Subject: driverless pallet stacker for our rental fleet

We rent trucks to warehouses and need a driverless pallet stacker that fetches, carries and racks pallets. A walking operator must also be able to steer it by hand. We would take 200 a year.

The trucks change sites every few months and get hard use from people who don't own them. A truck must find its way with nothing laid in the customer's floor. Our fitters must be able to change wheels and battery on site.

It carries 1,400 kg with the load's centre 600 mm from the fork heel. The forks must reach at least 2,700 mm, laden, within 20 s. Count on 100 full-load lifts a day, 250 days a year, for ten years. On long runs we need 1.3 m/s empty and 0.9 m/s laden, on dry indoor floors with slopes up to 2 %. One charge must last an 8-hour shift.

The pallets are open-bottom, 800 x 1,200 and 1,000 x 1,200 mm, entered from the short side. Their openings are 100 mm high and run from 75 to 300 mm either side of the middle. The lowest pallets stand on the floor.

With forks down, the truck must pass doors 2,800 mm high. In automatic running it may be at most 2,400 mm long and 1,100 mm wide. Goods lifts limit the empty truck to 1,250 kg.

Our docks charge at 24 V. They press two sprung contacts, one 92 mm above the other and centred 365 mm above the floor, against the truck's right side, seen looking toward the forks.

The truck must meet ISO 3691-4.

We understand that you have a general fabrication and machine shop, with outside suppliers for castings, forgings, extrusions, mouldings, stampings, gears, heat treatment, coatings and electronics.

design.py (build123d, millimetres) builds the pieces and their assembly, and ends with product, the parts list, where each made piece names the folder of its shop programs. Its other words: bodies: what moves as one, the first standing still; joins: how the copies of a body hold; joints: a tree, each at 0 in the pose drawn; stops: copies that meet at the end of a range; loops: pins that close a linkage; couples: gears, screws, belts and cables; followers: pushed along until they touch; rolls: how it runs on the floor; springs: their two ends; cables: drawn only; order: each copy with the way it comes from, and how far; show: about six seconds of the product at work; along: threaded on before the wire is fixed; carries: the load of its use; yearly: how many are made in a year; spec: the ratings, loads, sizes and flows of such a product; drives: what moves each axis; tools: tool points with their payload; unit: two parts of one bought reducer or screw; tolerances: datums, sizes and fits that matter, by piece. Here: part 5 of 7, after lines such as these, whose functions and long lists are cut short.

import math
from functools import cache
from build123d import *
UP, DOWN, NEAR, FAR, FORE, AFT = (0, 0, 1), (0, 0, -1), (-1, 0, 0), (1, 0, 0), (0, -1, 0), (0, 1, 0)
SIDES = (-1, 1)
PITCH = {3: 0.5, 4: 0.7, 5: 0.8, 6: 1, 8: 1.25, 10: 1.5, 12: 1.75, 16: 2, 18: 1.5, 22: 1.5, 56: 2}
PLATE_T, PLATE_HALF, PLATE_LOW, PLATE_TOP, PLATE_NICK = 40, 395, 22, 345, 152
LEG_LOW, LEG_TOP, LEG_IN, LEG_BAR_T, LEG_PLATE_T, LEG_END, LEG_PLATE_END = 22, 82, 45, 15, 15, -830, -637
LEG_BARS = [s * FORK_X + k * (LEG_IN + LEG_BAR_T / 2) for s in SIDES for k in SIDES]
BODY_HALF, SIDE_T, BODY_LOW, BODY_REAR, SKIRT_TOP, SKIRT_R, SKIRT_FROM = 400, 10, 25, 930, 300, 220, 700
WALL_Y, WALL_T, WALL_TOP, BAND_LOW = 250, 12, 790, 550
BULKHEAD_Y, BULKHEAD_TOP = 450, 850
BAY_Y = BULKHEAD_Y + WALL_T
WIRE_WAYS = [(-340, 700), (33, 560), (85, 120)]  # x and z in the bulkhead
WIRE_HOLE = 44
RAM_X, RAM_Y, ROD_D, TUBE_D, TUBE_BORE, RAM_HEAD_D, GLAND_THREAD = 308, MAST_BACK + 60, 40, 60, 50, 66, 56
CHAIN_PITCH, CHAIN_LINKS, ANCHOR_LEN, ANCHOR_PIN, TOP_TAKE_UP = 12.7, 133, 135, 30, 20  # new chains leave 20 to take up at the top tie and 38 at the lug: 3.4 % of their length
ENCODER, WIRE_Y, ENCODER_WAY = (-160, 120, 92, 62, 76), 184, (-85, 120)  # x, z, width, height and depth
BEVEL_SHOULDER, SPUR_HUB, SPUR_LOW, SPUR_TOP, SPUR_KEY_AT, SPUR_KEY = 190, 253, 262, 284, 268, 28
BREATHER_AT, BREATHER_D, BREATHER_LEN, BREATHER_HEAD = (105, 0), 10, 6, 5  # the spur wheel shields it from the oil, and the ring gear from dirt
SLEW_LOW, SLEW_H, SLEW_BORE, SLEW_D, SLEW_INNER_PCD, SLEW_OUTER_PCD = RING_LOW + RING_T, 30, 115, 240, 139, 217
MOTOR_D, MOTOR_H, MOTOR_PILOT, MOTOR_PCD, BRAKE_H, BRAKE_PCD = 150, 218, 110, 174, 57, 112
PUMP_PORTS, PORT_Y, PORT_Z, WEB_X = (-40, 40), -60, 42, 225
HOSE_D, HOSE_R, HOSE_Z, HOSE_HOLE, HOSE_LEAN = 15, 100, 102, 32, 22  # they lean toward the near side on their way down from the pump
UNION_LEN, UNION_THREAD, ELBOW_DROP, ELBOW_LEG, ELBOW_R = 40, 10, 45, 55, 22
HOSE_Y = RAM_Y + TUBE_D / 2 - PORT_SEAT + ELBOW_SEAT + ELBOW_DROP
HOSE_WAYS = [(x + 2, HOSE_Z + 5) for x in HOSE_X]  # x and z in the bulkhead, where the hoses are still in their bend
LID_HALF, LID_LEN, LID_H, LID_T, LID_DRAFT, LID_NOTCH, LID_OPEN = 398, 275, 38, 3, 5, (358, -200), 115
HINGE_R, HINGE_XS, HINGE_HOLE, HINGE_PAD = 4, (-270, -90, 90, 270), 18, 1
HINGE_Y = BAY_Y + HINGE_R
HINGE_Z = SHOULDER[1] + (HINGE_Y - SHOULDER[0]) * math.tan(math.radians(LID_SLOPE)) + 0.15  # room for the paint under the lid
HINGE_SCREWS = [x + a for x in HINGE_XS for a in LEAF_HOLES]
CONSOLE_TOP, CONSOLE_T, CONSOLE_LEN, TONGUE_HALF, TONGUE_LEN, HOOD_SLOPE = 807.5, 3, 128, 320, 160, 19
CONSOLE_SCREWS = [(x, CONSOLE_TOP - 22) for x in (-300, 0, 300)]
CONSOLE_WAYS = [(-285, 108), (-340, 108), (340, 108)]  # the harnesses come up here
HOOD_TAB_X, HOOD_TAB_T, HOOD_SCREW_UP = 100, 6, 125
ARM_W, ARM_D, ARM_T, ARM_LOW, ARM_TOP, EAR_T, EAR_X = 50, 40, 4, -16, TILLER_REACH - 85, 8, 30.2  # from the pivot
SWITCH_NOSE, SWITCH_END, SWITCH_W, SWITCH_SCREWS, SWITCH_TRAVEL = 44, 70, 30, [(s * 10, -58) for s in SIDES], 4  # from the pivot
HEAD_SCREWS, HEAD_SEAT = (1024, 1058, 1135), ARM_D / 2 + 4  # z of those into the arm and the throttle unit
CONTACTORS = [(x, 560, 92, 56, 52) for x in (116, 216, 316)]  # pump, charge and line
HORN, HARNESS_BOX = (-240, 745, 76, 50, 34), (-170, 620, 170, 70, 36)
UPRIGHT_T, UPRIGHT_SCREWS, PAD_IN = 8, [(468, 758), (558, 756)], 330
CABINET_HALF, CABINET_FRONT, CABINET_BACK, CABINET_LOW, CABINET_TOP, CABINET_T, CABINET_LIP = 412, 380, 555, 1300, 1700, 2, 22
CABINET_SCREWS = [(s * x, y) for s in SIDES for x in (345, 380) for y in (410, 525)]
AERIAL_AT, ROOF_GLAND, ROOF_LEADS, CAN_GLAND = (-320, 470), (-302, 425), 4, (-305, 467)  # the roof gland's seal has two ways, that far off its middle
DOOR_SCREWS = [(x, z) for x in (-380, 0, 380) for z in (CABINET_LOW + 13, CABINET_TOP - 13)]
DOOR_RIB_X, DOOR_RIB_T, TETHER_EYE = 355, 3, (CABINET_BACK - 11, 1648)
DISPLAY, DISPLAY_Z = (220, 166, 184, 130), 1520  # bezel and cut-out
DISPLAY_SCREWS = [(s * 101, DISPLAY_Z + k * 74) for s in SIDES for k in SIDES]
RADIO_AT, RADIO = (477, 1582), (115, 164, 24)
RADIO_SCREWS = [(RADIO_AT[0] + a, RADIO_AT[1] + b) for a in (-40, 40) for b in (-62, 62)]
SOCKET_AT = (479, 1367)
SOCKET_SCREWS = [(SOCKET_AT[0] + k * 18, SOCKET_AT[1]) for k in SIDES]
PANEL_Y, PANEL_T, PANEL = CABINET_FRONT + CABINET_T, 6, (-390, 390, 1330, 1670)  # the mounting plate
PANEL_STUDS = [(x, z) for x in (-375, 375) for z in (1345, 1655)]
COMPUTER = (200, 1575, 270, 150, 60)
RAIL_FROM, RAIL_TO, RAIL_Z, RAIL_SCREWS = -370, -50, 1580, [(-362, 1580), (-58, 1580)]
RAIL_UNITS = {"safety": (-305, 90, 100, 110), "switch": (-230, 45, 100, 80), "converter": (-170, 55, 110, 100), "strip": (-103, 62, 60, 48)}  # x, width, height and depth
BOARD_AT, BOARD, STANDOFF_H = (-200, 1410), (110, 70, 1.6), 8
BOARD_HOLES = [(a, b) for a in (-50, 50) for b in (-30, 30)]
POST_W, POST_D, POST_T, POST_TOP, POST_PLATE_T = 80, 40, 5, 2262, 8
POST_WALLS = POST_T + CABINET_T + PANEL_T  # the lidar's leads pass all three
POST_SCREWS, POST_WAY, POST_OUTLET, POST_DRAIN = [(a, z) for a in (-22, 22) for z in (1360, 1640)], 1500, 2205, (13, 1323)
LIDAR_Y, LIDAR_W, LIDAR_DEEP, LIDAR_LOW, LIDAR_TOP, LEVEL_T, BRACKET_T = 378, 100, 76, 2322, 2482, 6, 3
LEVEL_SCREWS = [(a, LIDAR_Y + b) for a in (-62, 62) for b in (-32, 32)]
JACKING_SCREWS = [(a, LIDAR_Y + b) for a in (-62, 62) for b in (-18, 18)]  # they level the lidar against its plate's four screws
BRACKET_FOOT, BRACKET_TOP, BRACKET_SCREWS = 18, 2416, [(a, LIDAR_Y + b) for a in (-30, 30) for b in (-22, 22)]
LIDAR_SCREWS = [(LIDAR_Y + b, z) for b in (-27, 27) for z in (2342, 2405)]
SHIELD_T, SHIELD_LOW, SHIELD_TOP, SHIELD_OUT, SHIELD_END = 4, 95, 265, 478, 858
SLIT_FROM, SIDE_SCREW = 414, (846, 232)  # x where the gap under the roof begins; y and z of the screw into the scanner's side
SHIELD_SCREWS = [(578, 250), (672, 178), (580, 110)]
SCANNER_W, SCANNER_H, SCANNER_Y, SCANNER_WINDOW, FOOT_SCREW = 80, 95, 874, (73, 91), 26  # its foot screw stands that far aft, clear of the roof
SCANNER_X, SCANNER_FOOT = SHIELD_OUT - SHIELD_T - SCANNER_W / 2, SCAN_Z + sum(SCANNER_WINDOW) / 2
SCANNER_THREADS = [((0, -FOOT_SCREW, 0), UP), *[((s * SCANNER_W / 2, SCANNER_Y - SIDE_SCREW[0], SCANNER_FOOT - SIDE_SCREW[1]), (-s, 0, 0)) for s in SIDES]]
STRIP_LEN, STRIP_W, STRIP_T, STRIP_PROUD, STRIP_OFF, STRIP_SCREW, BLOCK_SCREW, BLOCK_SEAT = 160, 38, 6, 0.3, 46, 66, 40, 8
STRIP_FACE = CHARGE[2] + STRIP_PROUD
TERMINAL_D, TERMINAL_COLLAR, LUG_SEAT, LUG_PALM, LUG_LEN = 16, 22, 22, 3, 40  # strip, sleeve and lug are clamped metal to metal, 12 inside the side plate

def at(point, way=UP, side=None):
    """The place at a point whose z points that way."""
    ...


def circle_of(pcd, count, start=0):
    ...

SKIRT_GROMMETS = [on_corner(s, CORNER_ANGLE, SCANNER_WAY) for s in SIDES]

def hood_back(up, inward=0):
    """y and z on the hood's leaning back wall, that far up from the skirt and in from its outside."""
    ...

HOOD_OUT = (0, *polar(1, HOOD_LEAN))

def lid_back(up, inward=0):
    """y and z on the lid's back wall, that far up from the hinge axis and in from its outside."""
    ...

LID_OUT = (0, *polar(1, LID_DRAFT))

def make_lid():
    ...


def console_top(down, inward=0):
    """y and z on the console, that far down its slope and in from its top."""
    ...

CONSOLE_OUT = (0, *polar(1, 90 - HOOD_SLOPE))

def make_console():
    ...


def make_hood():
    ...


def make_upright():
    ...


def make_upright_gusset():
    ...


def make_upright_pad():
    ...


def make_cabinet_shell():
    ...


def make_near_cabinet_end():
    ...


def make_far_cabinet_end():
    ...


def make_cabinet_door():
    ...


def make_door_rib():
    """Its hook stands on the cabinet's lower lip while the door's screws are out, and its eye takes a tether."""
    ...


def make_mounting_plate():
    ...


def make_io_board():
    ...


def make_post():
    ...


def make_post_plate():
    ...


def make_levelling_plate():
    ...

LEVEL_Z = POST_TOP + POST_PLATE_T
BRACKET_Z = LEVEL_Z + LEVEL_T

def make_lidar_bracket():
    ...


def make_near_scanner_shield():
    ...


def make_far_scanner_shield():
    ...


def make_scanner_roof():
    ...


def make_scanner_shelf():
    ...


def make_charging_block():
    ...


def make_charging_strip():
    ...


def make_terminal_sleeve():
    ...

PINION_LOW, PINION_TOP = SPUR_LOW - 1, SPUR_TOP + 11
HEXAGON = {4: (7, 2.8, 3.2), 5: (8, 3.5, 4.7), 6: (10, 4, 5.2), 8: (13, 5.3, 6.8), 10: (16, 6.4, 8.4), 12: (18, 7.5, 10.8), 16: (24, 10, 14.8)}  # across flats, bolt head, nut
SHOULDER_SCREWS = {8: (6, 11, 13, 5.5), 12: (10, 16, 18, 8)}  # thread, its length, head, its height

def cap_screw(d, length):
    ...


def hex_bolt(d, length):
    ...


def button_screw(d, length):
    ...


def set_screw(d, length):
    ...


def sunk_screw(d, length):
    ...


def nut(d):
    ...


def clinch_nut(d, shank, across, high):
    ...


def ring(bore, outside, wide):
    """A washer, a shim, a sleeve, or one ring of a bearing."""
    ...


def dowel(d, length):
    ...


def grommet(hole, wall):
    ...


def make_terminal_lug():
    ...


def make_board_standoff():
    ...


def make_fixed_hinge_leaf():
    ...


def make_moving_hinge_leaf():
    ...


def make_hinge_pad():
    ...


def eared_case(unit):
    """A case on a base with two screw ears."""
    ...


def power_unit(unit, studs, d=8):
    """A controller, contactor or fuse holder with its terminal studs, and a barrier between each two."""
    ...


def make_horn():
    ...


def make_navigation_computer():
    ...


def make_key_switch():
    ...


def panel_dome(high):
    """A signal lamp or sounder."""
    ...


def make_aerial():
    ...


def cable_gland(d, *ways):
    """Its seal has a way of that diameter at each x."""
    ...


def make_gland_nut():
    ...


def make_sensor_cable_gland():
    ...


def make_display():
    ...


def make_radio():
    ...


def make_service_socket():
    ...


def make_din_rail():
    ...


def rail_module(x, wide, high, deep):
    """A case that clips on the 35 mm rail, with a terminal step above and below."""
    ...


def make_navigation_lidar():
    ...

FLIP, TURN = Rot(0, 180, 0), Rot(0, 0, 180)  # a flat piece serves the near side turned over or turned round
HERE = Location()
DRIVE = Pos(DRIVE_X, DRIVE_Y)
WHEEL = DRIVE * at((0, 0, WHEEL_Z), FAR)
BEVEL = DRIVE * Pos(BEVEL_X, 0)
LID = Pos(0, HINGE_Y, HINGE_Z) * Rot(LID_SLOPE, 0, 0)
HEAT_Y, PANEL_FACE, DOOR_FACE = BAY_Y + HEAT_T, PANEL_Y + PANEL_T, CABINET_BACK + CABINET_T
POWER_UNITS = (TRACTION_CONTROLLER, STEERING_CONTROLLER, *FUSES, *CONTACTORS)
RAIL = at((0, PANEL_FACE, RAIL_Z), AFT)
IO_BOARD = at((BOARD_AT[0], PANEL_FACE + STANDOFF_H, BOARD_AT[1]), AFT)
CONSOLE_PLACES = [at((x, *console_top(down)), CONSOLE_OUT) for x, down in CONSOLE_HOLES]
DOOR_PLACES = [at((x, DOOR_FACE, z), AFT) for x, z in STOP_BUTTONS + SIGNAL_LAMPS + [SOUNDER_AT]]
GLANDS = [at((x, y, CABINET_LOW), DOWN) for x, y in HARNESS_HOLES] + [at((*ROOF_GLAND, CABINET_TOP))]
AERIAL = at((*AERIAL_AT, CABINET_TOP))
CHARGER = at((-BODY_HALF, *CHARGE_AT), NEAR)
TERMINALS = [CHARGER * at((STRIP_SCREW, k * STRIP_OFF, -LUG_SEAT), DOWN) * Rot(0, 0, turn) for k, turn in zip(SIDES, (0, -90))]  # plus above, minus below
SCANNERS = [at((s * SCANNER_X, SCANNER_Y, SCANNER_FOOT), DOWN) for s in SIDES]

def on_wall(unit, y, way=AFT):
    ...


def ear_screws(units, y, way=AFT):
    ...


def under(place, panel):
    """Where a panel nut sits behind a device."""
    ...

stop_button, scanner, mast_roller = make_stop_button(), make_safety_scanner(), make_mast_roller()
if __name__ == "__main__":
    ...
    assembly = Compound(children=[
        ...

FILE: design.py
        on_wall(CONTACTORS[1], HEAT_Y) * power_unit(CONTACTORS[1], 2),  # Charge contactor-1
        on_wall(CONTACTORS[2], HEAT_Y) * power_unit(CONTACTORS[2], 2),  # Line contactor-1
        *[place * cap_screw(5, 10) for place in ear_screws(POWER_UNITS, HEAT_Y)],  # Power unit screw, thread lock
        on_wall(HORN, BAY_Y) * make_horn(),  # Horn-1
        on_wall(HARNESS_BOX, BAY_Y) * eared_case(HARNESS_BOX),  # Harness box-1
        *[place * cap_screw(5, 10) for place in ear_screws([HORN, HARNESS_BOX], BAY_Y)],  # Bulkhead screw
        HERE * make_hood(),  # Hood-1
        *[at((s * HOOD_TAB_X, *hood_back(HOOD_SCREW_UP)), HOOD_OUT) * ring(6.4, 18, 1.6) for s in SIDES],  # Hood washer
        *[at((s * HOOD_TAB_X, *hood_back(HOOD_SCREW_UP, -1.6)), HOOD_OUT) * button_screw(6, 12) for s in SIDES],  # Hood screw
        HERE * make_console(),  # Console-1
        *[at((x, BAY_Y + CONSOLE_T, z), AFT) * clinch_nut(5, 6.38, 8.7, 2) for x, z in CONSOLE_SCREWS],  # Console clinch nut
        *[at((x, BULKHEAD_Y, z), FORE) * button_screw(5, 20) for x, z in CONSOLE_SCREWS],  # Console screw
        *[at((x, *console_top(down)), CONSOLE_OUT) * grommet(20, CONSOLE_T) for x, down in CONSOLE_WAYS],  # Console grommet
        *[at((x, BAY_Y, z), AFT) * grommet(WIRE_HOLE, WALL_T) for x, z in WIRE_WAYS],  # Bulkhead grommet
        *[at((x, BAY_Y, z), AFT) * grommet(HOSE_HOLE, WALL_T) for x, z in HOSE_WAYS],  # Hose grommet
        *[at((x + LEG_BAR_T / 2, HOSE_Y, HOSE_Z), FAR) * grommet(HOSE_HOLE, LEG_BAR_T) for x in LEG_BARS],  # Leg grommet
        at((ENCODER_WAY[0], WALL_Y, ENCODER_WAY[1]), FORE) * grommet(16, WALL_T),  # Wall grommet-1
        *[place * grommet(12, SIDE_T + 0.2) for place in SKIRT_GROMMETS],  # Skirt grommet
        at((0, PANEL_FACE, POST_WAY), AFT) * grommet(22, POST_WALLS),  # Cabinet grommet-1
        CONSOLE_PLACES[0] * make_key_switch(),  # Key switch-1
        *[place * stop_button for place in (CONSOLE_PLACES[1], *DOOR_PLACES[:2])],  # Emergency stop button
        *[under(place, CONSOLE_T) * ring(22, 29, 6) for place in CONSOLE_PLACES],  # Panel nut
        *[under(place, CABINET_T) * ring(22, 29, 6) for place in (*DOOR_PLACES, *GLANDS, AERIAL)],  # Panel nut
        LID * make_lid(),  # Lid-1
        *[Pos(x, HINGE_Y, HINGE_Z) * make_fixed_hinge_leaf() for x in HINGE_XS],  # Fixed hinge leaf
        *[LID * Pos(x, 0) * Rot(LID_DRAFT, 0, 0) * make_moving_hinge_leaf() for x in HINGE_XS],  # Moving hinge leaf
        *[at((x, BAY_Y + 2, HINGE_Z - HINGE_HOLE), AFT) * button_screw(4, 12) for x in HINGE_SCREWS],  # Hinge screw
        *[LID * at((x, *lid_back(HINGE_HOLE, -2 - HINGE_PAD)), LID_OUT) * button_screw(4, 12) for x in HINGE_SCREWS],  # Lid screw
        *[LID * at((x, *lid_back(HINGE_HOLE, LID_T + 1)), LID_OUT) * ring(4.3, 12, 1) for x in HINGE_SCREWS],  # Lid washer
        *[LID * at((x, *lid_back(HINGE_HOLE, LID_T + 1 + HEXAGON[4][2])), LID_OUT) * nut(4) for x in HINGE_SCREWS],  # Lid nut
        *[LID * at((x, *lid_back(HINGE_HOLE)), LID_OUT) * make_hinge_pad() for x in HINGE_XS],  # Hinge pad

        *[Pos(s * (BODY_HALF + UPRIGHT_T / 2), 0) * make_upright() for s in SIDES],  # Upright
        *[Pos(s * BODY_HALF, 385 + UPRIGHT_T / 2, CABINET_LOW - UPRIGHT_T) * hand * make_upright_gusset() for s, hand in zip(SIDES, (HERE, TURN))],  # Upright gusset
        *[Pos(0, 0, CABINET_LOW - UPRIGHT_T / 2) * hand * make_upright_pad() for hand in (FLIP, HERE)],  # Upright pad
        *[at((s * (BODY_HALF + UPRIGHT_T), y, z), (s, 0, 0)) * ring(10.5, 20, 2) for s in SIDES for y, z in UPRIGHT_SCREWS],  # Upright washer
        *[at((s * (BODY_HALF + UPRIGHT_T + 2), y, z), (s, 0, 0)) * hex_bolt(10, 20) for s in SIDES for y, z in UPRIGHT_SCREWS],  # Upright bolt
        HERE * make_cabinet_shell(),  # Cabinet shell-1
        Location((CABINET_T / 2 - CABINET_HALF, 0, 0)) * make_near_cabinet_end(),  # Near cabinet end-1
        Location((CABINET_HALF - CABINET_T / 2, 0, 0)) * make_far_cabinet_end(),  # Far cabinet end-1
        *[Pos(x, y, CABINET_LOW + CABINET_T) * clinch_nut(6, 8.73, 11, 4) for x, y in CABINET_SCREWS],  # Floor clinch nut
        *[at((x, y, CABINET_LOW - UPRIGHT_T), DOWN) * cap_screw(6, 16) for x, y in CABINET_SCREWS],  # Cabinet screw
        *[at((x, CABINET_BACK - CABINET_T, z), FORE) * clinch_nut(4, 5.38, 7.9, 2) for x, z in DOOR_SCREWS],  # Door clinch nut
        Location((0, CABINET_BACK, 0)) * make_cabinet_door(),  # Cabinet door-1
        *[Pos(s * DOOR_RIB_X, 0) * make_door_rib() for s in SIDES],  # Door rib
        *[at((x, DOOR_FACE, z), AFT) * button_screw(4, 8) for x, z in DOOR_SCREWS],  # Door screw
        at((0, DOOR_FACE, DISPLAY_Z), AFT) * make_display(),  # Display-1
        *[at((x, CABINET_BACK, z), FORE) * button_screw(4, 8) for x, z in DISPLAY_SCREWS],  # Display screw
        *[place * panel_dome(14) for place in DOOR_PLACES[2:4]],  # Signal lamp
        DOOR_PLACES[4] * panel_dome(10),  # Sounder-1
        *[place * cable_gland(14, 0) for place in GLANDS[:2]],  # Cable gland
        GLANDS[2] * cable_gland(6, -ROOF_LEADS, ROOF_LEADS),  # Roof gland-1

        at((*CAN_GLAND, CABINET_LOW), DOWN) * make_sensor_cable_gland(),  # CAN gland-1
        Pos(*CAN_GLAND, CABINET_LOW + CABINET_T) * make_gland_nut(),  # Gland nut-1
        AERIAL * make_aerial(),  # Aerial-1
        at((-CABINET_HALF, *RADIO_AT), NEAR) * make_radio(),  # Radio-1
        *[at((CABINET_T - CABINET_HALF, y, z), FAR) * button_screw(4, 8) for y, z in RADIO_SCREWS],  # Radio screw
        at((-CABINET_HALF, *SOCKET_AT), NEAR) * make_service_socket(),  # Service socket-1
        *[at((CABINET_T - CABINET_HALF, y, z), FAR) * clinch_nut(3, 4.18, 6.3, 1.5) for y, z in SOCKET_SCREWS],  # Socket clinch nut
        *[at((-CABINET_HALF - 2, y, z), NEAR) * button_screw(3, 6) for y, z in SOCKET_SCREWS],  # Socket screw
        Location((0, PANEL_Y, 0)) * make_mounting_plate(),  # Mounting plate-1
        *[at((x, CABINET_FRONT, z), AFT) * dowel(5, 15) for x, z in PANEL_STUDS],  # Plate stud
        *[at((x, PANEL_FACE, z), AFT) * nut(5) for x, z in PANEL_STUDS],  # Plate nut
        on_wall(COMPUTER, PANEL_FACE) * make_navigation_computer(),  # Navigation computer-1
        *[place * cap_screw(5, 8) for place in ear_screws([COMPUTER], PANEL_FACE)],  # Computer screw
        RAIL * make_din_rail(),  # DIN rail-1
        *[at((x, PANEL_FACE + 1, z), AFT) * button_screw(5, 6) for x, z in RAIL_SCREWS],  # Rail screw
        RAIL * rail_module(*RAIL_UNITS["safety"]),  # Safety controller-1
        RAIL * rail_module(*RAIL_UNITS["switch"]),  # Ethernet switch-1
        RAIL * rail_module(*RAIL_UNITS["converter"]),  # DC converter-1
        RAIL * rail_module(*RAIL_UNITS["strip"]),  # Terminal strip-1
        IO_BOARD * make_io_board(),  # IO board-1
        *[IO_BOARD * Pos(u, v, -STANDOFF_H) * make_board_standoff() for u, v in BOARD_HOLES],  # Board standoff
        *[IO_BOARD * Pos(u, v, BOARD[2]) * button_screw(3, 6) for u, v in BOARD_HOLES],  # Board screw
        Location((0, CABINET_FRONT - POST_D / 2, 0)) * make_post(),  # Post-1
        Location((0, 0, POST_TOP)) * make_post_plate(),  # Post plate-1
        at((-POST_W / 2, CABINET_FRONT - POST_D / 2, POST_OUTLET), NEAR) * grommet(16, POST_T),  # Post grommet-1
        *[at((x, PANEL_FACE, z), AFT) * cap_screw(5, 16) for x, z in POST_SCREWS],  # Post screw
        Location((0, 0, LEVEL_Z)) * make_levelling_plate(),  # Levelling plate-1
        *[Pos(x, y, BRACKET_Z) * button_screw(5, 12) for x, y in LEVEL_SCREWS],  # Levelling screw
        *[Pos(x, y, BRACKET_Z) * set_screw(5, LEVEL_T) for x, y in JACKING_SCREWS],  # Jacking screw
        *[Pos(0, LIDAR_Y) * hand * make_lidar_bracket() for hand in (TURN, HERE)],  # Lidar bracket
        *[Pos(x, y, BRACKET_Z + BRACKET_T) * button_screw(5, 8) for x, y in BRACKET_SCREWS],  # Bracket screw
        Location((0, LIDAR_Y, 0)) * make_navigation_lidar(),  # Navigation lidar-1
        *[at((s * (LIDAR_W / 2 + BRACKET_T), y, z), (s, 0, 0)) * button_screw(4, 8) for s in SIDES for y, z in LIDAR_SCREWS],  # Lidar screw
        HERE * make_near_scanner_shield(),  # Near scanner shield-1
        HERE * make_far_scanner_shield(),  # Far scanner shield-1
        *[Pos(0, 0, SHIELD_TOP + SHIELD_T / 2) * hand * make_scanner_roof() for hand in (FLIP, HERE)],  # Scanner roof
        *[Pos(0, 0, SCANNER_FOOT + SHIELD_T / 2) * hand * make_scanner_shelf() for hand in (FLIP, HERE)],  # Scanner shelf
        *[place * scanner for place in SCANNERS],  # Safety scanner
        *[at((s * SCANNER_X, SCANNER_Y + FOOT_SCREW, SCANNER_FOOT + SHIELD_T)) * button_screw(8, 12) for s in SIDES],  # Scanner foot screw
        *[at((s * SHIELD_OUT, *SIDE_SCREW), (s, 0, 0)) * cap_screw(8, 12) for s in SIDES],  # Scanner side screw
        *[at((s * (BODY_HALF + SHIELD_T), y, z), (s, 0, 0)) * cap_screw(8, 12) for s in SIDES for y, z in SHIELD_SCREWS],  # Shield screw
        CHARGER * make_charging_block(),  # Charging block-1
        *[CHARGER * Pos(k * BLOCK_SCREW, k * STRIP_OFF, BLOCK_SEAT) * ring(6.4, 18, 1.6) for k in SIDES],  # Block washer
        *[CHARGER * Pos(k * BLOCK_SCREW, k * STRIP_OFF, BLOCK_SEAT + 1.6) * cap_screw(6, 20) for k in SIDES],  # Block screw
        *[CHARGER * Pos(0, k * STRIP_OFF, STRIP_FACE - STRIP_T) * make_charging_strip() for k in SIDES],  # Charging strip
        *[CHARGER * Pos(-STRIP_SCREW, k * STRIP_OFF, STRIP_FACE) * sunk_screw(6, 20) for k in SIDES],  # Strip screw
        *[CHARGER * Pos(STRIP_SCREW, k * STRIP_OFF, STRIP_FACE) * sunk_screw(8, 70) for k in SIDES],  # Terminal screw
        *[CHARGER * Pos(STRIP_SCREW, k * STRIP_OFF) * make_terminal_sleeve() for k in SIDES],  # Terminal sleeve
        *[place * make_terminal_lug() for place in TERMINALS],  # Terminal lug
        *[place * Pos(0, 0, LUG_PALM) * ring(8.4, 18, 2) for place in TERMINALS],  # Terminal spring washer
        *[place * Pos(0, 0, LUG_PALM + 2) * nut(8) for place in TERMINALS],  # Terminal nut
    ])


# ---- The product

RED, BLACK, CRIMSON, PALE, ZINC = "#e2401c paint", "#1b1b1e paint", "#8c1220 paint", "#c8c4b6 paint", "zinc steel"
S235, S355, C45, CRMO, CASE_STEEL, ALU, IRON = "mild steel S235", "structural steel S355", "steel C45", "alloy steel 42CrMo4", "case-hardening steel 16MnCr5", "aluminium 6061-T6", "cast iron"


def copies(name, *numbers):
    """All of that many copies, or those with the numbers given after None."""
    return [f"{name}-{k}" for k in (numbers[1:] if numbers[0] is None else range(1, numbers[0] + 1))]


def made(material, finish, *names, **more):
    return {name: {"folder": name.lower().replace(" ", "_"), "material": material, "finish": finish, **more} for name in names}


def standard(size, *names, **more):
    return {name: {"bought": size, **more} for name in names}


def unit(title, material, finish, grams, *threads, **more):
    return {"bought": title, "material": material, "finish": finish, "grams": grams, **({"threads": [t for group in threads for t in group]} if threads else {}), **more}


def thread(d, points, way, length, male=False, pitch=None):
    return [{"male": male, "d": d, "pitch": pitch or PITCH[d], "from": list(p), "to": list(Vector(p) + Vector(way) * length)} for p in points]


def put(names, way=None, travel=60, **more):
    return {"put": [names] if isinstance(names, str) else names, **({"from": list(way), "travel": travel} if way else {}), **more}


def group(name, *steps):
    return {"group": name, "steps": list(steps)}


def pairs(first, second, kind):
    """Joins each of the first to the one beside it in the second; a single name serves for all."""
    return [[a, second if isinstance(second, str) else second[k], kind] for k, a in enumerate([first] if isinstance(first, str) else first)]


def hinge(name, on, moves, place, axis, **more):
    return {"name": name, "type": "hinge", "on": on, "moves": moves, "at": list(place.position if isinstance(place, Location) else place), "axis": list(axis), **more}


def slide(name, on, moves, place, start, end, **more):
    """Along the z of that place."""
    return {"name": name, "type": "slide", "on": on, "moves": moves, "at": list(place.position), "axis": list(place.z_axis.direction), "range": [start, end], **more}


ORIGIN = [(0, 0, 0)]
PANEL_THREAD = thread(22, ORIGIN, DOWN, 12, male=True)
UNION_THREADS = thread(18, ORIGIN, DOWN, 12, male=True), thread(18, [(0, 0, UNION_LEN)], DOWN, UNION_THREAD + 4, male=True)
BEVEL_SET = "spiral bevel reducer set 6:40, module 3.2, lapped as a pair"
MOTOR = "AC traction motor 24 V 2.3 kW 7.3 N m 3000 rpm, with encoder and temperature sensor"
GEARMOTOR = "steering servo gear motor 24 V 400 W, planetary reducer 50:1, 56 N m and 60 rpm at the output, absolute encoder"
SLEWING = "bolted crossed roller bearing 115 x 240 x 30, sealed, static 135 kN"
MAST_ROLLER = "mast roller bearing 35 x 88.7 x 28, cylindrical rollers, sealed, static 65 kN"  # picked from graded sizes to suit the channel
CASTOR_UNIT = "sprung stabiliser swivel castor 115 x 55 polyurethane, top plate 116 x 94, preload set to 4 kN, travel 6, 800 kg"
DRIVE_WHEEL = "drive wheel 230 x 90, polyurethane on cast iron, 5 bolts on 80, 1500 kg"
BRAKE = "spring-applied brake 16 N m, 24 V, bore 20, 128 x 57, flange"
GAS_SPRING = "gas spring with eyes 8/18, stroke 100, length 285, 700 N"
LID_HINGE = "stop hinge 60 x 56 x 2, steel, opens 115 degrees"
ANGLE_SENSOR = "hollow-shaft Hall angle sensor, two channels, bore 20 with flat"
THROTTLE = "tiller throttle unit 24 V with sprung butterfly, lift buttons, horn buttons and belly switch"
DEAD_MAN = "plunger limit switch 24 V, two channels, travel 4"

PIECES = {
    **made(S235, RED, "Near side plate", "Far side plate", "Front band", "Bulkhead", "Skirt", "Castor shelf", "Bay web", "Tiller shelf", "Tiller rib", "Hood tab", "Battery hatch", "Battery keeper", "Service cover"),
    **made(S355, RED, "Front wall", "Battery floor", "Drive plate", "Leg bar", "Leg plate", "Foot plate", "Bogie plate", "Swivel stop post"),
    **made(S355, BLACK, "Mast cheek", "Mast tie", "Near outer rail", "Far outer rail", "Top tie", "Lifting eye", "Inner rail", "Inner tie", "Head plate", "Roller stub", "Cylinder tube", "Cylinder foot", "Cylinder head",
           "Carriage plate", "Roller plate", "Chain lug", "Fork", "Fork stiffener", "Near scanner shield", "Far scanner shield", "Scanner roof", "Scanner shelf", "Carriage hoop", "Heel gusset", "Fork lip"),
    **made(S235, BLACK, "Head cheek", "Guard strap", "Cylinder clamp", "Tip plate", "Console", "Upright", "Upright gusset", "Upright pad",
           "Tiller hub", "Tiller ear", "Tiller arm", "Tiller sleeve", "Tiller cam", "Spring boss"),
    **made(S235, "#4a4a48 paint", "Sheave collar", "Sheave guard"),
    **made(S235, ZINC, "Wheel spacer", "Bearing spacer", "Sheave spacer", "Tiller housing", "Castor shim", "Cheek shim", "Carriage prop"),
    **made(CRMO, "blackened steel", "Wheel axle", "Bogie pin", "Sheave axle", "Wheel shaft", "Ring gear", "Steering pinion"),
    **made(C45, "blackened steel", "Chain sheave", "Shaft spacer", "Bevel spacer", "Bearing cartridge", "Tiller shaft", "Tiller pin"),
    **made(CASE_STEEL, "ground steel", "Spur wheel", "Motor pinion"),
    **made(IRON, "dark grey paint", "Gear case"),
    **made(S355, "dark grey paint", "Case cover", "Side cover"),
    **made("ductile iron", "blackened steel", "Cylinder gland", "Piston"),
    **made("hardened shaft steel", "chrome", "Piston rod"),
    **made("acetal (POM)", "black plastic", "Wear plug", "Cable pulley"),
    **made("spring steel", "blackened spring steel", "Tensioner spring"),
    **made("acetal (POM)", "#17964a plastic", "Charging block"),
    **made("copper", "copper", "Charging strip"),
    **made("brass C360", "brass", "Terminal sleeve", "Tensioner sleeve"),
    **made("PC", "clear", "Mast guard"),
    **made("ABS", "#26262a plastic", "Lid", "Hood"),
    **made("PA6-GF30", "#6e1a1e plastic", "Tiller shell"),
    **made(ALU, BLACK, "Tiller grip", "Levelling plate"),
    **made(ALU, "aluminium", "Heat plate", "Mounting plate"),
    **made("aluminium 5052-H32", BLACK, "Lidar bracket", "Rating plate"),
    **made("steel DC01", CRIMSON, "Cabinet shell", "Near cabinet end", "Far cabinet end", "Cabinet door", "Door rib"),
    **made(S235, PALE, "Post", "Post plate"),
    **made("FR4", "green", "IO board"),

    **standard("ISO4762 M4x16", "Shell screw", "Tiller switch screw, thread lock"), **standard("ISO4762 M4x20", "Limit switch screw"),
    **standard("ISO4762 M5x8", "Computer screw"), **standard("ISO7380 M5x8", "Bracket screw"), **standard("ISO4762 M5x16", "Post screw"),
    **standard("ISO4762 M5x10", "Mast sensor screw", "Junction box screw", "Power unit screw, thread lock", "Bulkhead screw", "Tiller sensor screw", "Head screw"),
    **standard("ISO4762 M6x16", "Cartridge screw, thread lock", "Pinion screw, thread lock", "Tiller housing screw", "Heat plate screw", "Cabinet screw"),
    **standard("ISO4762 M6x20", "Case cover screw", "Block screw"), **standard("ISO4762 M6x70", "Brake screw"),
    **standard("ISO4762 M8x12", "Battery screw", "Scanner side screw", "Shield screw", finish=ZINC), **standard("ISO4762 M8x25", "Motor screw", "Gearmotor screw", "Pump screw"),
    **standard("ISO4762 M8x40", "Slewing screw", "Prop screw"), **standard("ISO4762 M8x65", "Ring gear screw, thread lock"),
    **standard("ISO4762 M10x30", "Cheek screw, thread lock", finish=ZINC), **standard("ISO4762 M10x75", "Cross screw, thread lock"),
    **standard("ISO4762 M12x20", "Carriage stop screw, thread lock"), **standard("ISO4762 M12x50", "Piston screw, thread lock"),
    **standard("ISO4017 M6x8", "Bleed screw"), **standard("ISO4017 M6x25", "Side cover screw"), **standard("ISO4017 M8x20", "Spur screw, thread lock", "Clamp bolt"),
    **standard("ISO4017 M10x20", "Upright bolt", "Steering screw, thread lock"), **standard("ISO4017 M10x30", "Castor screw, thread lock"),
    **standard("ISO4017 M12x25", "Wheel shaft screw, thread lock", "Wheel bolt"), **standard("ISO4017 M12x25", "Tie bolt", finish="blackened steel"),
    **standard("ISO7380 M3x6", "Socket screw", "Board screw"), **standard("ISO7380 M4x8", "Door screw", "Display screw", "Radio screw", "Lidar screw"), **standard("ISO7380 M8x12", "Scanner foot screw"),
    **standard("ISO7380 M4x12", "Hinge screw", "Lid screw"), **standard("ISO7380 M5x6", "Rail screw"), **standard("ISO7380 M5x12", "Levelling screw", "Lead clip screw"), **standard("ISO7380 M5x20", "Console screw"),
    **standard("ISO7380 M6x12", "Guard screw", "Hood screw", "Hatch screw"), **standard("ISO7380 M8x16", "Service cover screw"),
    **standard("ISO10642 M5x12", "Tip screw, thread lock"), **standard("ISO10642 M6x20", "Strip screw", finish=ZINC), **standard("ISO10642 M8x70", "Terminal screw", material="brass", finish="brass"),
    **standard("ISO4026 M5x6", "Jacking screw"), **standard("ISO4026 M5x20", "Axle set screw, thread lock"), **standard("ISO4026 M6x10", "Collar set screw, thread lock"), **standard("ISO4026 M6x12", "Bogie set screw, thread lock"),
    **standard("ISO4032 M4", "Lid nut", "Shell nut"), **standard("ISO4032 M5", "Plate nut"), **standard("ISO4032 M8", "Terminal nut", material="brass", finish="brass"), **standard("ISO4032 M16", "Anchor nut"),
    **standard("ISO2338 6x20", "Case dowel"), **standard("ISO2338 12x36", "Swivel stop pin"), **standard("ISO2338 12x65", "Tiller stop pin"), **standard("ISO2338 16x28", "Cheek dowel"),
    **standard("DIN6799 9", "Pivot clip", "Tensioner clip"), **standard("ISO7089 M5", "Head washer"), **standard("ISO7089 M8", "Spring eye washer"), **standard("ISO7089 M10", "Upright washer"), **standard("ISO7089 M12", "Tie washer", finish="blackened steel"),
    **standard("CLINCH M6", "Floor clinch nut"), **standard("CLINCH M5", "Console clinch nut"), **standard("CLINCH M4", "Door clinch nut"), **standard("CLINCH M3", "Socket clinch nut"), **standard("STUD M5x15", "Plate stud"),
    **standard("BEARING 6204", "Load bearing inner ring", "Load bearing outer ring"),
    **standard("ORING 135x3", "Side cover O-ring", material="rubber NBR"), **standard("ORING 45x3", "Gland O-ring", material="rubber NBR"),

    **{name: unit("large washer ISO 7093 M6, 6.4 x 18 x 1.6", "steel", ZINC, 2.8) for name in ("Guard washer", "Hood washer", "Block washer")},
    "Terminal spring washer": unit("conical spring washer DIN 6796 M8, 8.4 x 18 x 2, pressed flat", "stainless steel", "stainless steel", 3.1),
    "Terminal lug": unit("crimp cable lug 35 mm2, M8", "copper", "tin", 14),
    "Lid washer": unit("large washer ISO 7093 M4, 4.3 x 12 x 1", "steel", ZINC, 0.8),
    **{f"{name} grommet": unit(f"rubber grommet for hole {hole}, wall {wall}", "rubber EPDM", "black rubber", grams) for name, hole, wall, grams in (
        ("Post", 16, POST_T, 1), ("Console", 20, CONSOLE_T, 1.5), ("Bulkhead", WIRE_HOLE, WALL_T, 13), ("Hose", HOSE_HOLE, WALL_T, 7), ("Leg", HOSE_HOLE, LEG_BAR_T, 8), ("Wall", 16, WALL_T, 2),
        ("Skirt", 12, SIDE_T, 1), ("Cabinet", 22, POST_WALLS, 4))},
    "Pinion washer": unit("washer DIN 440 M6, 6.6 x 22 x 2", "steel", ZINC, 5.4),
    "Spur washer": unit("washer DIN 440 M8, 9 x 28 x 3", "steel", ZINC, 13),
    "Steering washer": unit("washer DIN 440 M10, 11 x 34 x 3", "steel", ZINC, 19),
    "Rod seat": unit("conical seat DIN 6319 D, 14.2 x 24 x 5", "case-hardened steel", "blackened steel", 10),
    "Rod washer": unit("spherical washer DIN 6319 C, 13 x 24 x 4.6", "case-hardened steel", "blackened steel", 8),
    "Plug shim": unit("shim ring DIN 988 16 x 22, a pack of 2", "steel", "steel", 2.8),
    "Wheel shaft washer": unit("washer DIN 440 M12, 14 x 44 x 4", "steel", ZINC, 43),
    "Cup shim": unit("shim ring DIN 988 56 x 72 x 0.5", "steel", "steel", 6),
    "Crown shim": unit("shim ring DIN 988 35 x 45 x 0.5", "steel", "steel", 2.5),
    "Bevel shim": unit("shim ring DIN 988 20 x 28 x 0.5", "steel", "steel", 1.2),
    "Oil plug": unit("taper plug DIN 906 M10 x 1, hexagon socket, with thread sealant", "steel", ZINC, 4, thread(10, ORIGIN, DOWN, 8, male=True, pitch=1)),
    "Breather plug": unit("flat breather plug M10 x 1, hexagon 13, with sintered bronze filter", "brass", "brass", 8, thread(BREATHER_D, ORIGIN, DOWN, BREATHER_LEN, male=True, pitch=1)),
    "Brake key": unit("round-ended key 6 x 6 x 20, DIN 6885 A", C45, "steel", 5.3),
    "Spur key": unit("round-ended key 6 x 6 x 28, DIN 6885 A", C45, "steel", 7.5),
    "Steering key": unit("round-ended key 8 x 7 x 40, DIN 6885 A", C45, "steel", 17),
    "Pinion key": unit("round-ended key 5 x 5 x 25, DIN 6885 A", C45, "steel", 4.7),
    "Crown key": unit("round-ended key 10 x 8 x 50, DIN 6885 A", C45, "steel", 30),
    "Stub circlip": unit("shaft circlip DIN 471 35 x 1.5, groove 33 x 1.6", "spring steel", "blackened spring steel", 4, flexible=True),
    "Spring screw, thread lock": unit("shoulder screw ISO 7379 8 x 12, M6", "steel", "blackened steel", 12, thread(6, ORIGIN, DOWN, SHOULDER_SCREWS[8][1], male=True)),
    "Rod screw, thread lock": unit("shoulder screw ISO 7379 12 x 40, M10", "steel", "blackened steel", 60, thread(10, ORIGIN, DOWN, SHOULDER_SCREWS[12][1], male=True)),
    "Hub set screw, thread lock": unit("set screw with dog point ISO 4028 M12 x 25", "steel", "blackened steel", 16, thread(12, [(0, 0, 6.2)], UP, 18.8, male=True)),
    "Board standoff": unit("male-female hexagon standoff M3 x 8 + 5, brass", "brass", "brass", 1.7, thread(3, ORIGIN, DOWN, 5, male=True), thread(3, [(0, 0, STANDOFF_H)], DOWN, 6)),
    "Panel nut": unit("panel ring nut M22 x 1.5", "pa6", "grey plastic", 3, thread(22, ORIGIN, UP, 6)),
    "Bogie bush": unit("flanged composite bush 20 x 23 x 11.5, flange 30", "steel, bronze and PTFE", "bronze", 13),
    "Swivel bush": unit("flanged composite bush 25 x 28 x 21.5, flange 35", "steel, bronze and PTFE", "bronze", 25),
    "Tiller bush": unit("flanged composite bush 12 x 14 x 12, flange 20", "steel, bronze and PTFE", "bronze", 5),
    "Sheave bush": unit("wrapped composite bush 45 x 50 x 30", "steel, bronze and PTFE", "bronze", 85),
    "Wheel shaft seal": unit("radial lip seal 40 x 62 x 7 with dust lip, NBR", "rubber", "black rubber", 27),
    "Motor shaft seal": unit("radial lip seal 45 x 62 x 7, FKM", "rubber", "black rubber", 22),
    "Seal race": unit("inner ring IR 40 x 45 x 17, hardened and plunge-ground", "bearing steel", "ground steel", 44),
    "Rod seal": unit("hydraulic rod seal 40 x 50 x 7, polyurethane u-cup, 400 bar", "polyurethane rubber", "blue", 4.8),
    "Bleed seal": unit("bonded seal M6, 6.7 x 11 x 1, nitrile, 400 bar", "steel", ZINC, 0.4),
    "Rod wiper": unit("rod wiper seal 40 x 48 x 5, lip to 8, nbr", "rubber", "black rubber", 3.6),
    "Wheel bearing cup": unit("tapered roller bearing 30207, 35 x 72 x 18.25, cup and cone", "bearing steel 100Cr6", "ground steel", 106),
    "Wheel bearing cone": unit("tapered roller bearing 30207, 35 x 72 x 18.25, cup and cone", "bearing steel 100Cr6", "ground steel", 214),
    "Bevel bearing cup": unit("tapered roller bearing 30204, 20 x 47 x 15.25, cup and cone", "bearing steel 100Cr6", "ground steel", 40),
    "Bevel bearing cone": unit("tapered roller bearing 30204, 20 x 47 x 15.25, cup and cone", "bearing steel 100Cr6", "ground steel", 80),
    "Slewing inner ring": unit(SLEWING, "bearing steel", "ground steel", 2830),
    "Slewing outer ring": unit(SLEWING, "bearing steel", "ground steel", 3970, thread(8, [(u, v, SLEW_H) for u, v in circle_of(SLEW_OUTER_PCD, 12, 15)], DOWN, SLEW_H - 2)),
    "Mast roller race": unit(MAST_ROLLER, "bearing steel", "ground steel", 180),
    "Mast roller": unit(MAST_ROLLER, "bearing steel", "ground steel", 850),
    "Load wheel": unit("load wheel 85 x 60, polyurethane on steel, seats for 6204, 600 kg", "steel with polyurethane tread", "#b49a78 plastic", 900),
    "Drive wheel": unit(DRIVE_WHEEL, IRON, "dark grey paint", 4700),
    "Drive tyre": unit(DRIVE_WHEEL, "polyurethane", "#b49a78 plastic", 1450),
    "Castor plate": unit(CASTOR_UNIT, "steel", ZINC, 2100),
    "Castor plunger": unit(CASTOR_UNIT, "steel", ZINC, 900),
    "Castor fork": unit(CASTOR_UNIT, "steel", ZINC, 1000),
    "Castor wheel": unit(CASTOR_UNIT, "cast iron with polyurethane tread", "#b49a78 plastic", 1900),
    "Crown wheel": unit(BEVEL_SET, "case-hardened steel", "ground steel", 1650),
    "Bevel pinion": unit(BEVEL_SET, "case-hardened steel", "ground steel", 300, thread(8, [(0, 0, SPUR_TOP - 1)], DOWN, 18)),
    "Traction motor": unit(MOTOR, "aluminium, steel and copper", "dark grey paint", 13500, thread(6, [(u, v, MOTOR_H) for u, v in circle_of(BRAKE_PCD, 3, 90)], DOWN, 16)),
    "Traction motor rotor": unit(MOTOR, "steel", "steel", 9500, thread(6, [(0, 0, PINION_LOW + 1)], UP, 16)),
    "Brake body": unit(BRAKE, "steel", ZINC, 3200),
    "Brake disc": unit(BRAKE, "steel hub, aluminium disc with linings", "black linings", 255),
    "Steering gearmotor": unit(GEARMOTOR, "aluminium and steel", "black paint", 4600),
    "Steering output shaft": unit(GEARMOTOR, "steel", "steel", 340, thread(10, [(0, 0, 1)], UP, 22)),
    "Pump unit": unit("hydraulic power unit 24 V 3 kW, gear pump 12 L/min, 5 L tank, strainer, check valve, relief valve 160 bar, proportional lowering valve", "aluminium and steel", "dark grey paint", 19000,
                      thread(18, [(x, PORT_Y, PORT_Z) for x in PUMP_PORTS], AFT, 14)),
    "Hose union": unit("hydraulic union M18 x 1.5, DN8", "steel", ZINC, 100, *UNION_THREADS),
    "Hose burst valve": unit("hydraulic union M18 x 1.5, DN8, with hose burst valve", "steel", ZINC, 110, *UNION_THREADS),
    "Hose elbow": unit("crimped hose fitting DKOL 90 degrees, DN8, swivel nut M18 x 1.5 with O-ring cone, 315 bar", "steel", ZINC, 100, thread(18, ORIGIN, UP, UNION_THREAD)),
    "Chain anchor": unit("anchor bolt M16 x 135 with pin, for leaf chain BL 446", "alloy steel", ZINC, 335, thread(16, ORIGIN, DOWN, ANCHOR_LEN, male=True)),
    "Mast buffer": unit("rubber buffer 50 x 36, stud M10", "rubber on steel", "black rubber", 120, thread(10, ORIGIN, DOWN, 16, male=True)),
    "Gas spring rod": unit(GAS_SPRING, "steel", "chrome", 70),
    "Gas spring tube": unit(GAS_SPRING, "steel", "black paint", 130),
    "Fixed hinge leaf": unit(LID_HINGE, "steel", "black paint", 45),
    "Hinge pad": unit("hinge gasket 60 x 20 x 1", "rubber EPDM", "black rubber", 1.4),
    "Moving hinge leaf": unit(LID_HINGE, "steel", "black paint", 30),
    "Battery": unit("lithium iron phosphate battery 24 V 240 Ah with BMS protection, thermistor and 320 A plug", "steel case", "dark grey paint", 65000),
    "Traction controller": unit("AC traction controller 24 V 275 A, CAN, two-channel safe torque off, with brake, valve, horn and contactor outputs", "aluminium and plastic", "black plastic", 1700),
    "Steering controller": unit("steering servo controller 24 V 60 A, CAN, two channels", "aluminium and plastic", "black plastic", 600),
    **{f"{name} fuse": unit(f"fuse holder with strip fuse {amps} A", "pbt", "grey plastic", 90) for name, amps in (("Main", 300), ("Steering", 40), ("Control", 20), ("Pump", 200), ("Charge", 150))},
    "Pump contactor": unit("DC contactor 24 V 200 A with coil suppressor", "steel and copper", "black plastic", 420),
    "Charge contactor": unit("DC contactor 24 V 150 A with coil suppressor", "steel and copper", "black plastic", 380),
    "Line contactor": unit("DC contactor 24 V 400 A with coil suppressor", "steel and copper", "black plastic", 650),
    "Harness box": unit("harness distribution box 24 V, 14 keyed plugs, with control fuses 10 A", "pa6", "grey plastic", 320),
    "Horn": unit("horn 24 V 1 A", "steel", "black paint", 150),
    "Height encoder": unit("absolute draw-wire encoder, 3.5 m, CANopen", "aluminium", "aluminium", 700),
    "Mast limit switch": unit("inductive proximity limit switch 24 V, 8 mm", "pbt", "black plastic", 70),
    "Creep switch": unit("inductive safety switch 24 V, two channels, 15 mm", "pbt", "black plastic", 200),
    "Junction box": unit("sensor junction box, 3 x M12", "pa6", "black plastic", 90),
    "Fork tip sensor": unit("photoelectric sensor M18 x 1, 24 V, with lock nut", "pbt", "black plastic", 35, thread(18, ORIGIN, DOWN, 30, male=True, pitch=1)),
    "Pallet sensor": unit("photoelectric sensor M18 x 1, 24 V, range 30, with lock nut", "pbt", "black plastic", 35, thread(18, ORIGIN, DOWN, PLATE_T - 2, male=True, pitch=1)),
    "Tiller angle sensor": unit(ANGLE_SENSOR, "pbt", "black plastic", 65),
    "Tiller sensor rotor": unit(ANGLE_SENSOR, "pbt", "black plastic", 15),
    "Tiller switch": unit(DEAD_MAN, "zinc", "black paint", 55, thread(4, [(EAR_T / 2 - EAR_X, y, z) for y, z in SWITCH_SCREWS], FAR, 10)),
    "Tiller switch plunger": unit(DEAD_MAN, "steel", "steel", 8),
    "Throttle unit": unit(THROTTLE, "pa6", "black plastic", 160, *[thread(5, [(0, s * ARM_D / 2, HEAD_SCREWS[2])], (0, -s, 0), 8) for s in SIDES]),
    "Throttle butterfly": unit(THROTTLE, "pa6", "black plastic", 45),
    "Belly button": unit(THROTTLE, "pa6", "red plastic", 25),
    "Lift button": unit(THROTTLE, "pa6", "black plastic", 4),
    "Horn button": unit(THROTTLE, "pa6", "black plastic", 4),
    "Emergency stop button": unit("emergency stop button 22 mm, 40 mm head, twist release, 2 NC", "pa6", "red plastic", 56, PANEL_THREAD),
    "Key switch": unit("panel key switch 22 mm, off, manual, automatic, 2 NO", "pa6", "black plastic", 70, PANEL_THREAD),
    "Signal lamp": unit("signal lamp 22 mm, LED, 24 V, flashing", "pc", "#f0a010 plastic", 20, PANEL_THREAD),
    "Sounder": unit("panel sounder 22 mm, 24 V, 85 dB", "pa6", "black plastic", 20, PANEL_THREAD),
    "Aerial": unit("whip aerial 2.4 and 5 GHz, panel mount M22", "abs", "black plastic", 60, PANEL_THREAD),
    "Cable gland": unit("cable gland M22 x 1.5", "pa6", "black plastic", 14, thread(22, ORIGIN, DOWN, 10, male=True)),
    "Roof gland": unit("cable gland M22 x 1.5, seal with two ways of 6", "pa6", "black plastic", 14, thread(22, ORIGIN, DOWN, 10, male=True)),
    **{name: unit("cable gland M12 x 1.5, for 3 to 6.5", "pa6", "black plastic", 4, thread(12, ORIGIN, DOWN, 8, male=True, pitch=1.5)) for name in ("Sensor cable gland", "CAN gland")},
    "Lead clip": unit("cable P-clip 5 mm, 12 wide, M5", "pa6", "black plastic", 1),
    "Gland nut": unit("gland lock nut M12 x 1.5", "pa6", "black plastic", 1, thread(12, ORIGIN, UP, 6, pitch=1.5)),
    "Display": unit("touch panel 7 inch, 24 V 7 W, Ethernet", "pc-abs", "black plastic", 600, thread(4, [(x, z - DISPLAY_Z, 0) for x, z in DISPLAY_SCREWS], UP, 8)),
    "Radio": unit("industrial WLAN client 24 V 6 W", "aluminium", "grey paint", 470, thread(4, [(y - RADIO_AT[0], z - RADIO_AT[1], 0) for y, z in RADIO_SCREWS], UP, 8)),
    "Service socket": unit("panel socket RJ45, flange 48 x 36", "zinc", "nickel", 40),
    "Navigation computer": unit("fanless industrial computer 24 V 45 W, CAN and Ethernet", "aluminium", "black anodised aluminium", 2400),
    "DIN rail": unit("mounting rail EN 60715 35 x 7.5 x 320", "steel", ZINC, 110),
    "Safety controller": unit("safety controller 24 V 6 W, two channels, rail clip", "pc", "#f2c200 plastic", 450),
    "Ethernet switch": unit("Ethernet switch 24 V 4 W, 8 ports, rail clip", "aluminium", "grey paint", 300),
    "DC converter": unit("isolated DC converter 24 V to 24 V 10 A 240 W, fused input, rail clip", "aluminium", "aluminium", 700),
    "Terminal strip": unit("terminal strip, 12 ways with fuses 2 A to 10 A, rail clip", "pa6", "grey plastic", 140),
    "Navigation lidar": unit("navigation laser scanner 24 V 8 W, 270 degrees, 20 m, Ethernet", "aluminium", "black paint", 1100,
                             *[thread(4, [(s * LIDAR_W / 2, y - LIDAR_Y, z) for y, z in LIDAR_SCREWS], (-s, 0, 0), 8) for s in SIDES]),
    "Safety scanner": unit("safety laser scanner 24 V 6 W, 5 m field, two OSSD outputs", "aluminium", "black paint", 800,
                           *[thread(8, [mouth], way, 10) for mouth, way in SCANNER_THREADS]),
}
PIECES["Cylinder gland"]["threads"] = thread(GLAND_THREAD, [(0, 0, -26)], UP, 21, male=True)
PIECES["Cylinder head"]["threads"] = thread(GLAND_THREAD, ORIGIN, DOWN, 27)

WELDS = [
    *[[side, other] for side in ("Near side plate-1", "Far side plate-1") for other in ("Front wall-1", "Bulkhead-1", "Battery floor-1", "Skirt-1")],
    *[[other, "Bulkhead-1"] for other in ("Battery floor-1", "Drive plate-1", "Castor shelf-1", *copies("Leg bar", 4))],
    *[[other, "Front wall-1"] for other in ("Battery floor-1", "Front band-1", *copies("Leg bar", 4), *copies("Leg plate", None, 2, 4), *copies("Foot plate", 2), *copies("Mast cheek", 2))],
    *[[other, "Battery floor-1"] for other in copies("Leg bar", 4) + copies("Battery keeper", 2)],
    *[[f"Leg plate-{2 * leg + a}", f"Leg bar-{2 * leg + b}"] for leg in (0, 1) for a in (1, 2) for b in (1, 2)],
    *[["Bay web-1", other] for other in ("Bulkhead-1", "Drive plate-1", "Castor shelf-1")],
    ["Drive plate-1", "Near side plate-1"], ["Castor shelf-1", "Far side plate-1"], ["Tiller shelf-1", "Skirt-1"], ["Foot plate-1", "Leg bar-1"], ["Foot plate-2", "Leg bar-4"],
    *[[rail, tie] for rail in ("Near outer rail-1", "Far outer rail-1") for tie in ("Mast tie-1", "Mast tie-2", "Top tie-1")],
    ["Lifting eye-1", "Top tie-1"], ["Head cheek-1", "Near outer rail-1"], ["Head cheek-2", "Far outer rail-1"], ["Post plate-1", "Post-1"], ["Carriage hoop-1", "Carriage plate-1"],
    *[[other, "Tiller arm-1"] for other in ("Tiller sleeve-1", "Tiller cam-1", "Spring boss-1")],
    ["Near cabinet end-1", "Cabinet shell-1"], ["Far cabinet end-1", "Cabinet shell-1"],
    *[[f"Scanner {name}-{k}", f"{side} scanner shield-1"] for name in ("roof", "shelf") for k, side in ((1, "Near"), (2, "Far"))],
    *[pair for k in (1, 2) for pair in (
        [f"Hood tab-{k}", "Drive plate-1"], [f"Swivel stop post-{k}", "Tiller shelf-1"], [f"Mast cheek-{k}", f"Foot plate-{k}"], [f"Guard strap-{k}", "Mast tie-2"], [f"Guard strap-{k + 2}", "Top tie-1"],
        [f"Inner rail-{k}", "Inner tie-1"], [f"Head plate-{k}", f"Inner rail-{k}"], [f"Sheave guard-{k}", f"Sheave collar-{k}"],
        [f"Cylinder foot-{k}", f"Cylinder tube-{k}"], [f"Cylinder head-{k}", f"Cylinder tube-{k}"],
        [f"Fork-{k}", "Carriage plate-1"], [f"Roller plate-{k}", "Carriage plate-1"], [f"Chain lug-{k}", "Carriage plate-1"], [f"Chain lug-{k}", f"Roller plate-{k}"],
        [f"Roller plate-{k}", "Carriage hoop-1"], [f"Heel gusset-{k}", "Carriage plate-1"], [f"Fork lip-{k}", f"Fork-{k}"],
        [f"Tiller rib-{k}", "Tiller shelf-1"], [f"Tiller rib-{k}", "Skirt-1"], [f"Door rib-{k}", "Cabinet door-1"],
        [f"Tiller ear-{k}", "Tiller hub-1"], [f"Upright pad-{k}", f"Upright-{k}"], [f"Upright gusset-{k}", f"Upright-{k}"], [f"Upright gusset-{k}", f"Upright pad-{k}"])],
    *[pair for k in (1, 2) for n in (2 * k - 1, 2 * k) for pair in (
        [f"Roller stub-{n}", f"Inner rail-{k}"], [f"Roller stub-{n + 4}", f"Roller plate-{k}"], [f"Fork stiffener-{n}", f"Fork-{k}"], [f"Fork stiffener-{n}", "Carriage plate-1"])],
]

JOINS = [
    *[[*pair, "weld"] for pair in WELDS],
    *pairs(copies("Bogie bush", 4), copies("Bogie plate", 4), "press"),
    *[[f"Load bearing outer ring-{k}", f"Load wheel-{(k + 1) // 2}", "press"] for k in range(1, 9)],
    *pairs(["Wheel shaft seal-1", "Wheel bearing cup-1", *copies("Case dowel", 2)], "Gear case-1", "press"), ["Wheel bearing cup-2", "Side cover-1", "press"],
    *pairs(copies("Wheel bearing cone", 2), "Wheel shaft-1", "press"), *pairs(copies("Bevel bearing cup", 2), "Bearing cartridge-1", "press"), *pairs(copies("Bevel bearing cone", 2), "Bevel pinion-1", "press"),
    ["Seal race-1", "Traction motor rotor-1", "press"], ["Motor shaft seal-1", "Ring gear-1", "press"],
    *[[f"Cheek dowel-{2 * k - n}", other, "press"] for k, side in ((1, "Near"), (2, "Far")) for n in (0, 1) for other in (f"Mast cheek-{k}", f"{side} outer rail-1")],
    *pairs(copies("Mast roller race", 8), copies("Roller stub", 8), "press"),
    *pairs(copies("Stub circlip", 8), copies("Roller stub", 8), "snap"), *pairs(copies("Wear plug", 8), copies("Roller stub", 8), "press"),
    *pairs(copies("Sheave bush", 2), copies("Chain sheave", 2), "press"), *pairs(copies("Swivel bush", 2), "Tiller housing-1", "press"), *pairs(copies("Tiller bush", 2), "Tiller sleeve-1", "press"),
    ["Swivel stop pin-1", "Tiller shaft-1", "press"], *[[pin, ear, "press"] for pin in copies("Tiller stop pin", 2) for ear in copies("Tiller ear", 2)], ["Tiller pin-1", "Tiller ear-1", "press"], ["Pivot clip-1", "Tiller pin-1", "snap"],
    *pairs(copies("Floor clinch nut", 8) + copies("Door clinch nut", 6) + copies("Plate stud", 4), "Cabinet shell-1", "press"),
    *pairs(copies("Console clinch nut", 3), "Console-1", "press"), *pairs(copies("Socket clinch nut", 2), "Near cabinet end-1", "press"),
    *pairs(["Safety controller-1", "Ethernet switch-1", "DC converter-1", "Terminal strip-1"], "DIN rail-1", "clamp"),  # each by its own sprung clip, which isn't drawn
    *pairs(copies("Rod seal", 2), copies("Cylinder gland", 2), "snap"),  # folded in, they spring out into their grooves
    ["Rating plate-1", "Front band-1", "glue"],
    *pairs(copies("Console grommet", 3), "Console-1", "snap"), ["Post grommet-1", "Post-1", "snap"], ["Cabinet grommet-1", "Mounting plate-1", "snap"], ["Wall grommet-1", "Front wall-1", "snap"],
    *pairs(copies("Bulkhead grommet", 3) + copies("Hose grommet", 2), "Bulkhead-1", "snap"), *pairs(copies("Leg grommet", 4), copies("Leg bar", 4), "snap"), *pairs(copies("Skirt grommet", 2), "Skirt-1", "snap"),
]

LOWER, UPPER = (None, 1, 2, 3, 4), (None, 5, 6, 7, 8)  # the stubs of the inner mast, and of the carriage
ROLLER_SET = "Mast roller race", "Roller stub", "Stub circlip", "Plug shim", "Wear plug"

BODIES = {
    "frame": ["Bulkhead-1"],
    "inner mast": ["Inner tie-1", "Sheave axle-1", "Sheave spacer-1", *[c for name in ROLLER_SET for c in copies(name, *LOWER)],
                   *[c for name in ("Inner rail", "Head plate", "Carriage stop screw, thread lock", "Sheave collar", "Sheave guard", "Collar set screw, thread lock", "Mast buffer", "Piston rod", "Piston", "Piston screw, thread lock",
                                    "Rod seat", "Rod washer", "Rod screw, thread lock", "Cross screw, thread lock") for c in copies(name, 2)]],
    "carriage": ["Carriage plate-1", "Carriage hoop-1", "Junction box-1", "Pallet sensor-1", *copies("Fork stiffener", 4), *copies("Tip screw, thread lock", 4), "Sensor cable gland-2", *[c for name in ROLLER_SET for c in copies(name, *UPPER)],
                 *[c for name in ("Roller plate", "Heel gusset", "Chain lug", "Fork", "Fork lip", "Tip plate", "Fork tip sensor", "Junction box screw") for c in copies(name, 2)], *copies("Chain anchor", None, 3, 4), *copies("Anchor nut", None, *range(7, 13))],
    **{f"sheave {k}": [f"Chain sheave-{k}", f"Sheave bush-{k}"] for k in (1, 2)},
    "cable pulley": ["Cable pulley-1"],
    "tensioner": ["Tensioner sleeve-1", "Tensioner clip-1", "Sensor cable gland-1"],
    **{f"mast roller {k}": [f"Mast roller-{k}"] for k in range(1, 9)},
    "drive unit": ["Gear case-1", "Case cover-1", *copies("Case cover screw", 8), *copies("Case dowel", 2), "Side cover-1", "Side cover O-ring-1", *copies("Side cover screw", 6), *copies("Oil plug", 2), "Breather plug-1", "Cup shim-1", "Wheel shaft seal-1",
                   *copies("Wheel bearing cup", 2), "Bearing cartridge-1", *copies("Cartridge screw, thread lock", 4), *copies("Bevel bearing cup", 2), "Ring gear-1", "Slewing inner ring-1", *copies("Ring gear screw, thread lock", 12), "Motor shaft seal-1"],
    "drive wheel": ["Wheel shaft-1", *copies("Wheel bearing cone", 2), "Shaft spacer-1", "Crown shim-1", *copies("Crown key", 2), "Crown wheel-1", "Wheel shaft washer-1", "Wheel shaft screw, thread lock-1", "Drive wheel-1", "Drive tyre-1", *copies("Wheel bolt", 5)],
    "bevel shaft": ["Bevel pinion-1", *copies("Bevel bearing cone", 2), *copies("Bevel shim", 2), "Bevel spacer-1", "Spur wheel-1", *copies("Spur key", 2), "Spur washer-1", "Spur screw, thread lock-1"],
    "rotor": ["Traction motor rotor-1", "Seal race-1", "Pinion key-1", "Motor pinion-1", "Pinion washer-1", "Pinion screw, thread lock-1", "Brake disc-1", "Brake key-1"],
    "steering pinion": ["Steering output shaft-1", "Steering pinion-1", "Steering key-1", "Steering washer-1", "Steering screw, thread lock-1"],
    "castor plunger": ["Castor plunger-1"],
    "castor fork": ["Castor fork-1"],
    "castor wheel": ["Castor wheel-1"],
    **{f"bogie {k}": [f"{name}-{n * k - i}" for name, n in (("Bogie plate", 2), ("Bogie bush", 2), ("Wheel axle", 2), ("Axle set screw, thread lock", 4), ("Wheel spacer", 4), ("Bearing spacer", 2), ("Load bearing inner ring", 4)) for i in range(n)] for k in (1, 2)},
    **{f"load wheel {k}": [f"Load wheel-{k}", *copies("Load bearing outer ring", None, 2 * k - 1, 2 * k)] for k in range(1, 5)},
    "tiller hub": ["Tiller shaft-1", "Swivel stop pin-1", "Tiller sensor rotor-1", "Tiller hub-1", "Hub set screw, thread lock-1", "Tiller pin-1", "Pivot clip-1", "Tiller switch-1", "Spring screw, thread lock-1", "Spring eye washer-1",
                   *[c for name in ("Tiller ear", "Tiller stop pin", "Tiller switch screw, thread lock") for c in copies(name, 2)]],
    "tiller switch plunger": ["Tiller switch plunger-1"],
    "tiller": ["Tiller arm-1", "Tiller sleeve-1", "Tiller cam-1", "Spring boss-1", "Throttle unit-1", "Spring screw, thread lock-2", "Spring eye washer-2",
               *[c for name, count in (("Tiller bush", 2), ("Tiller shell", 2), ("Tiller grip", 2), ("Head washer", 6), ("Head screw", 6), ("Shell screw", 6), ("Shell nut", 6)) for c in copies(name, count)]],
    "butterfly": ["Throttle butterfly-1"],
    "belly button": ["Belly button-1"],
    **{f"lift button {k}": [f"Lift button-{k}"] for k in (1, 2)},
    **{f"horn button {k}": [f"Horn button-{k}"] for k in (1, 2)},
    "gas spring rod": ["Gas spring rod-1"],
    "gas spring tube": ["Gas spring tube-1"],
    "lid": ["Lid-1", *copies("Moving hinge leaf", 4), *copies("Hinge pad", 4), *copies("Lid screw", 8), *copies("Lid washer", 8), *copies("Lid nut", 8)],
}

JOINTS = [
    hinge("steer", "frame", "drive unit", WHEEL, UP, range=[-90, 90]),
    hinge("traction", "drive unit", "drive wheel", WHEEL, FAR),
    hinge("bevel shaft", "drive unit", "bevel shaft", BEVEL * Pos(0, 0, SPUR_HUB), UP),
    hinge("rotor", "drive unit", "rotor", DRIVE * Pos(0, 0, SLEW_LOW), UP),  # it runs in the motor, which stands on the frame, and turns with the steering too
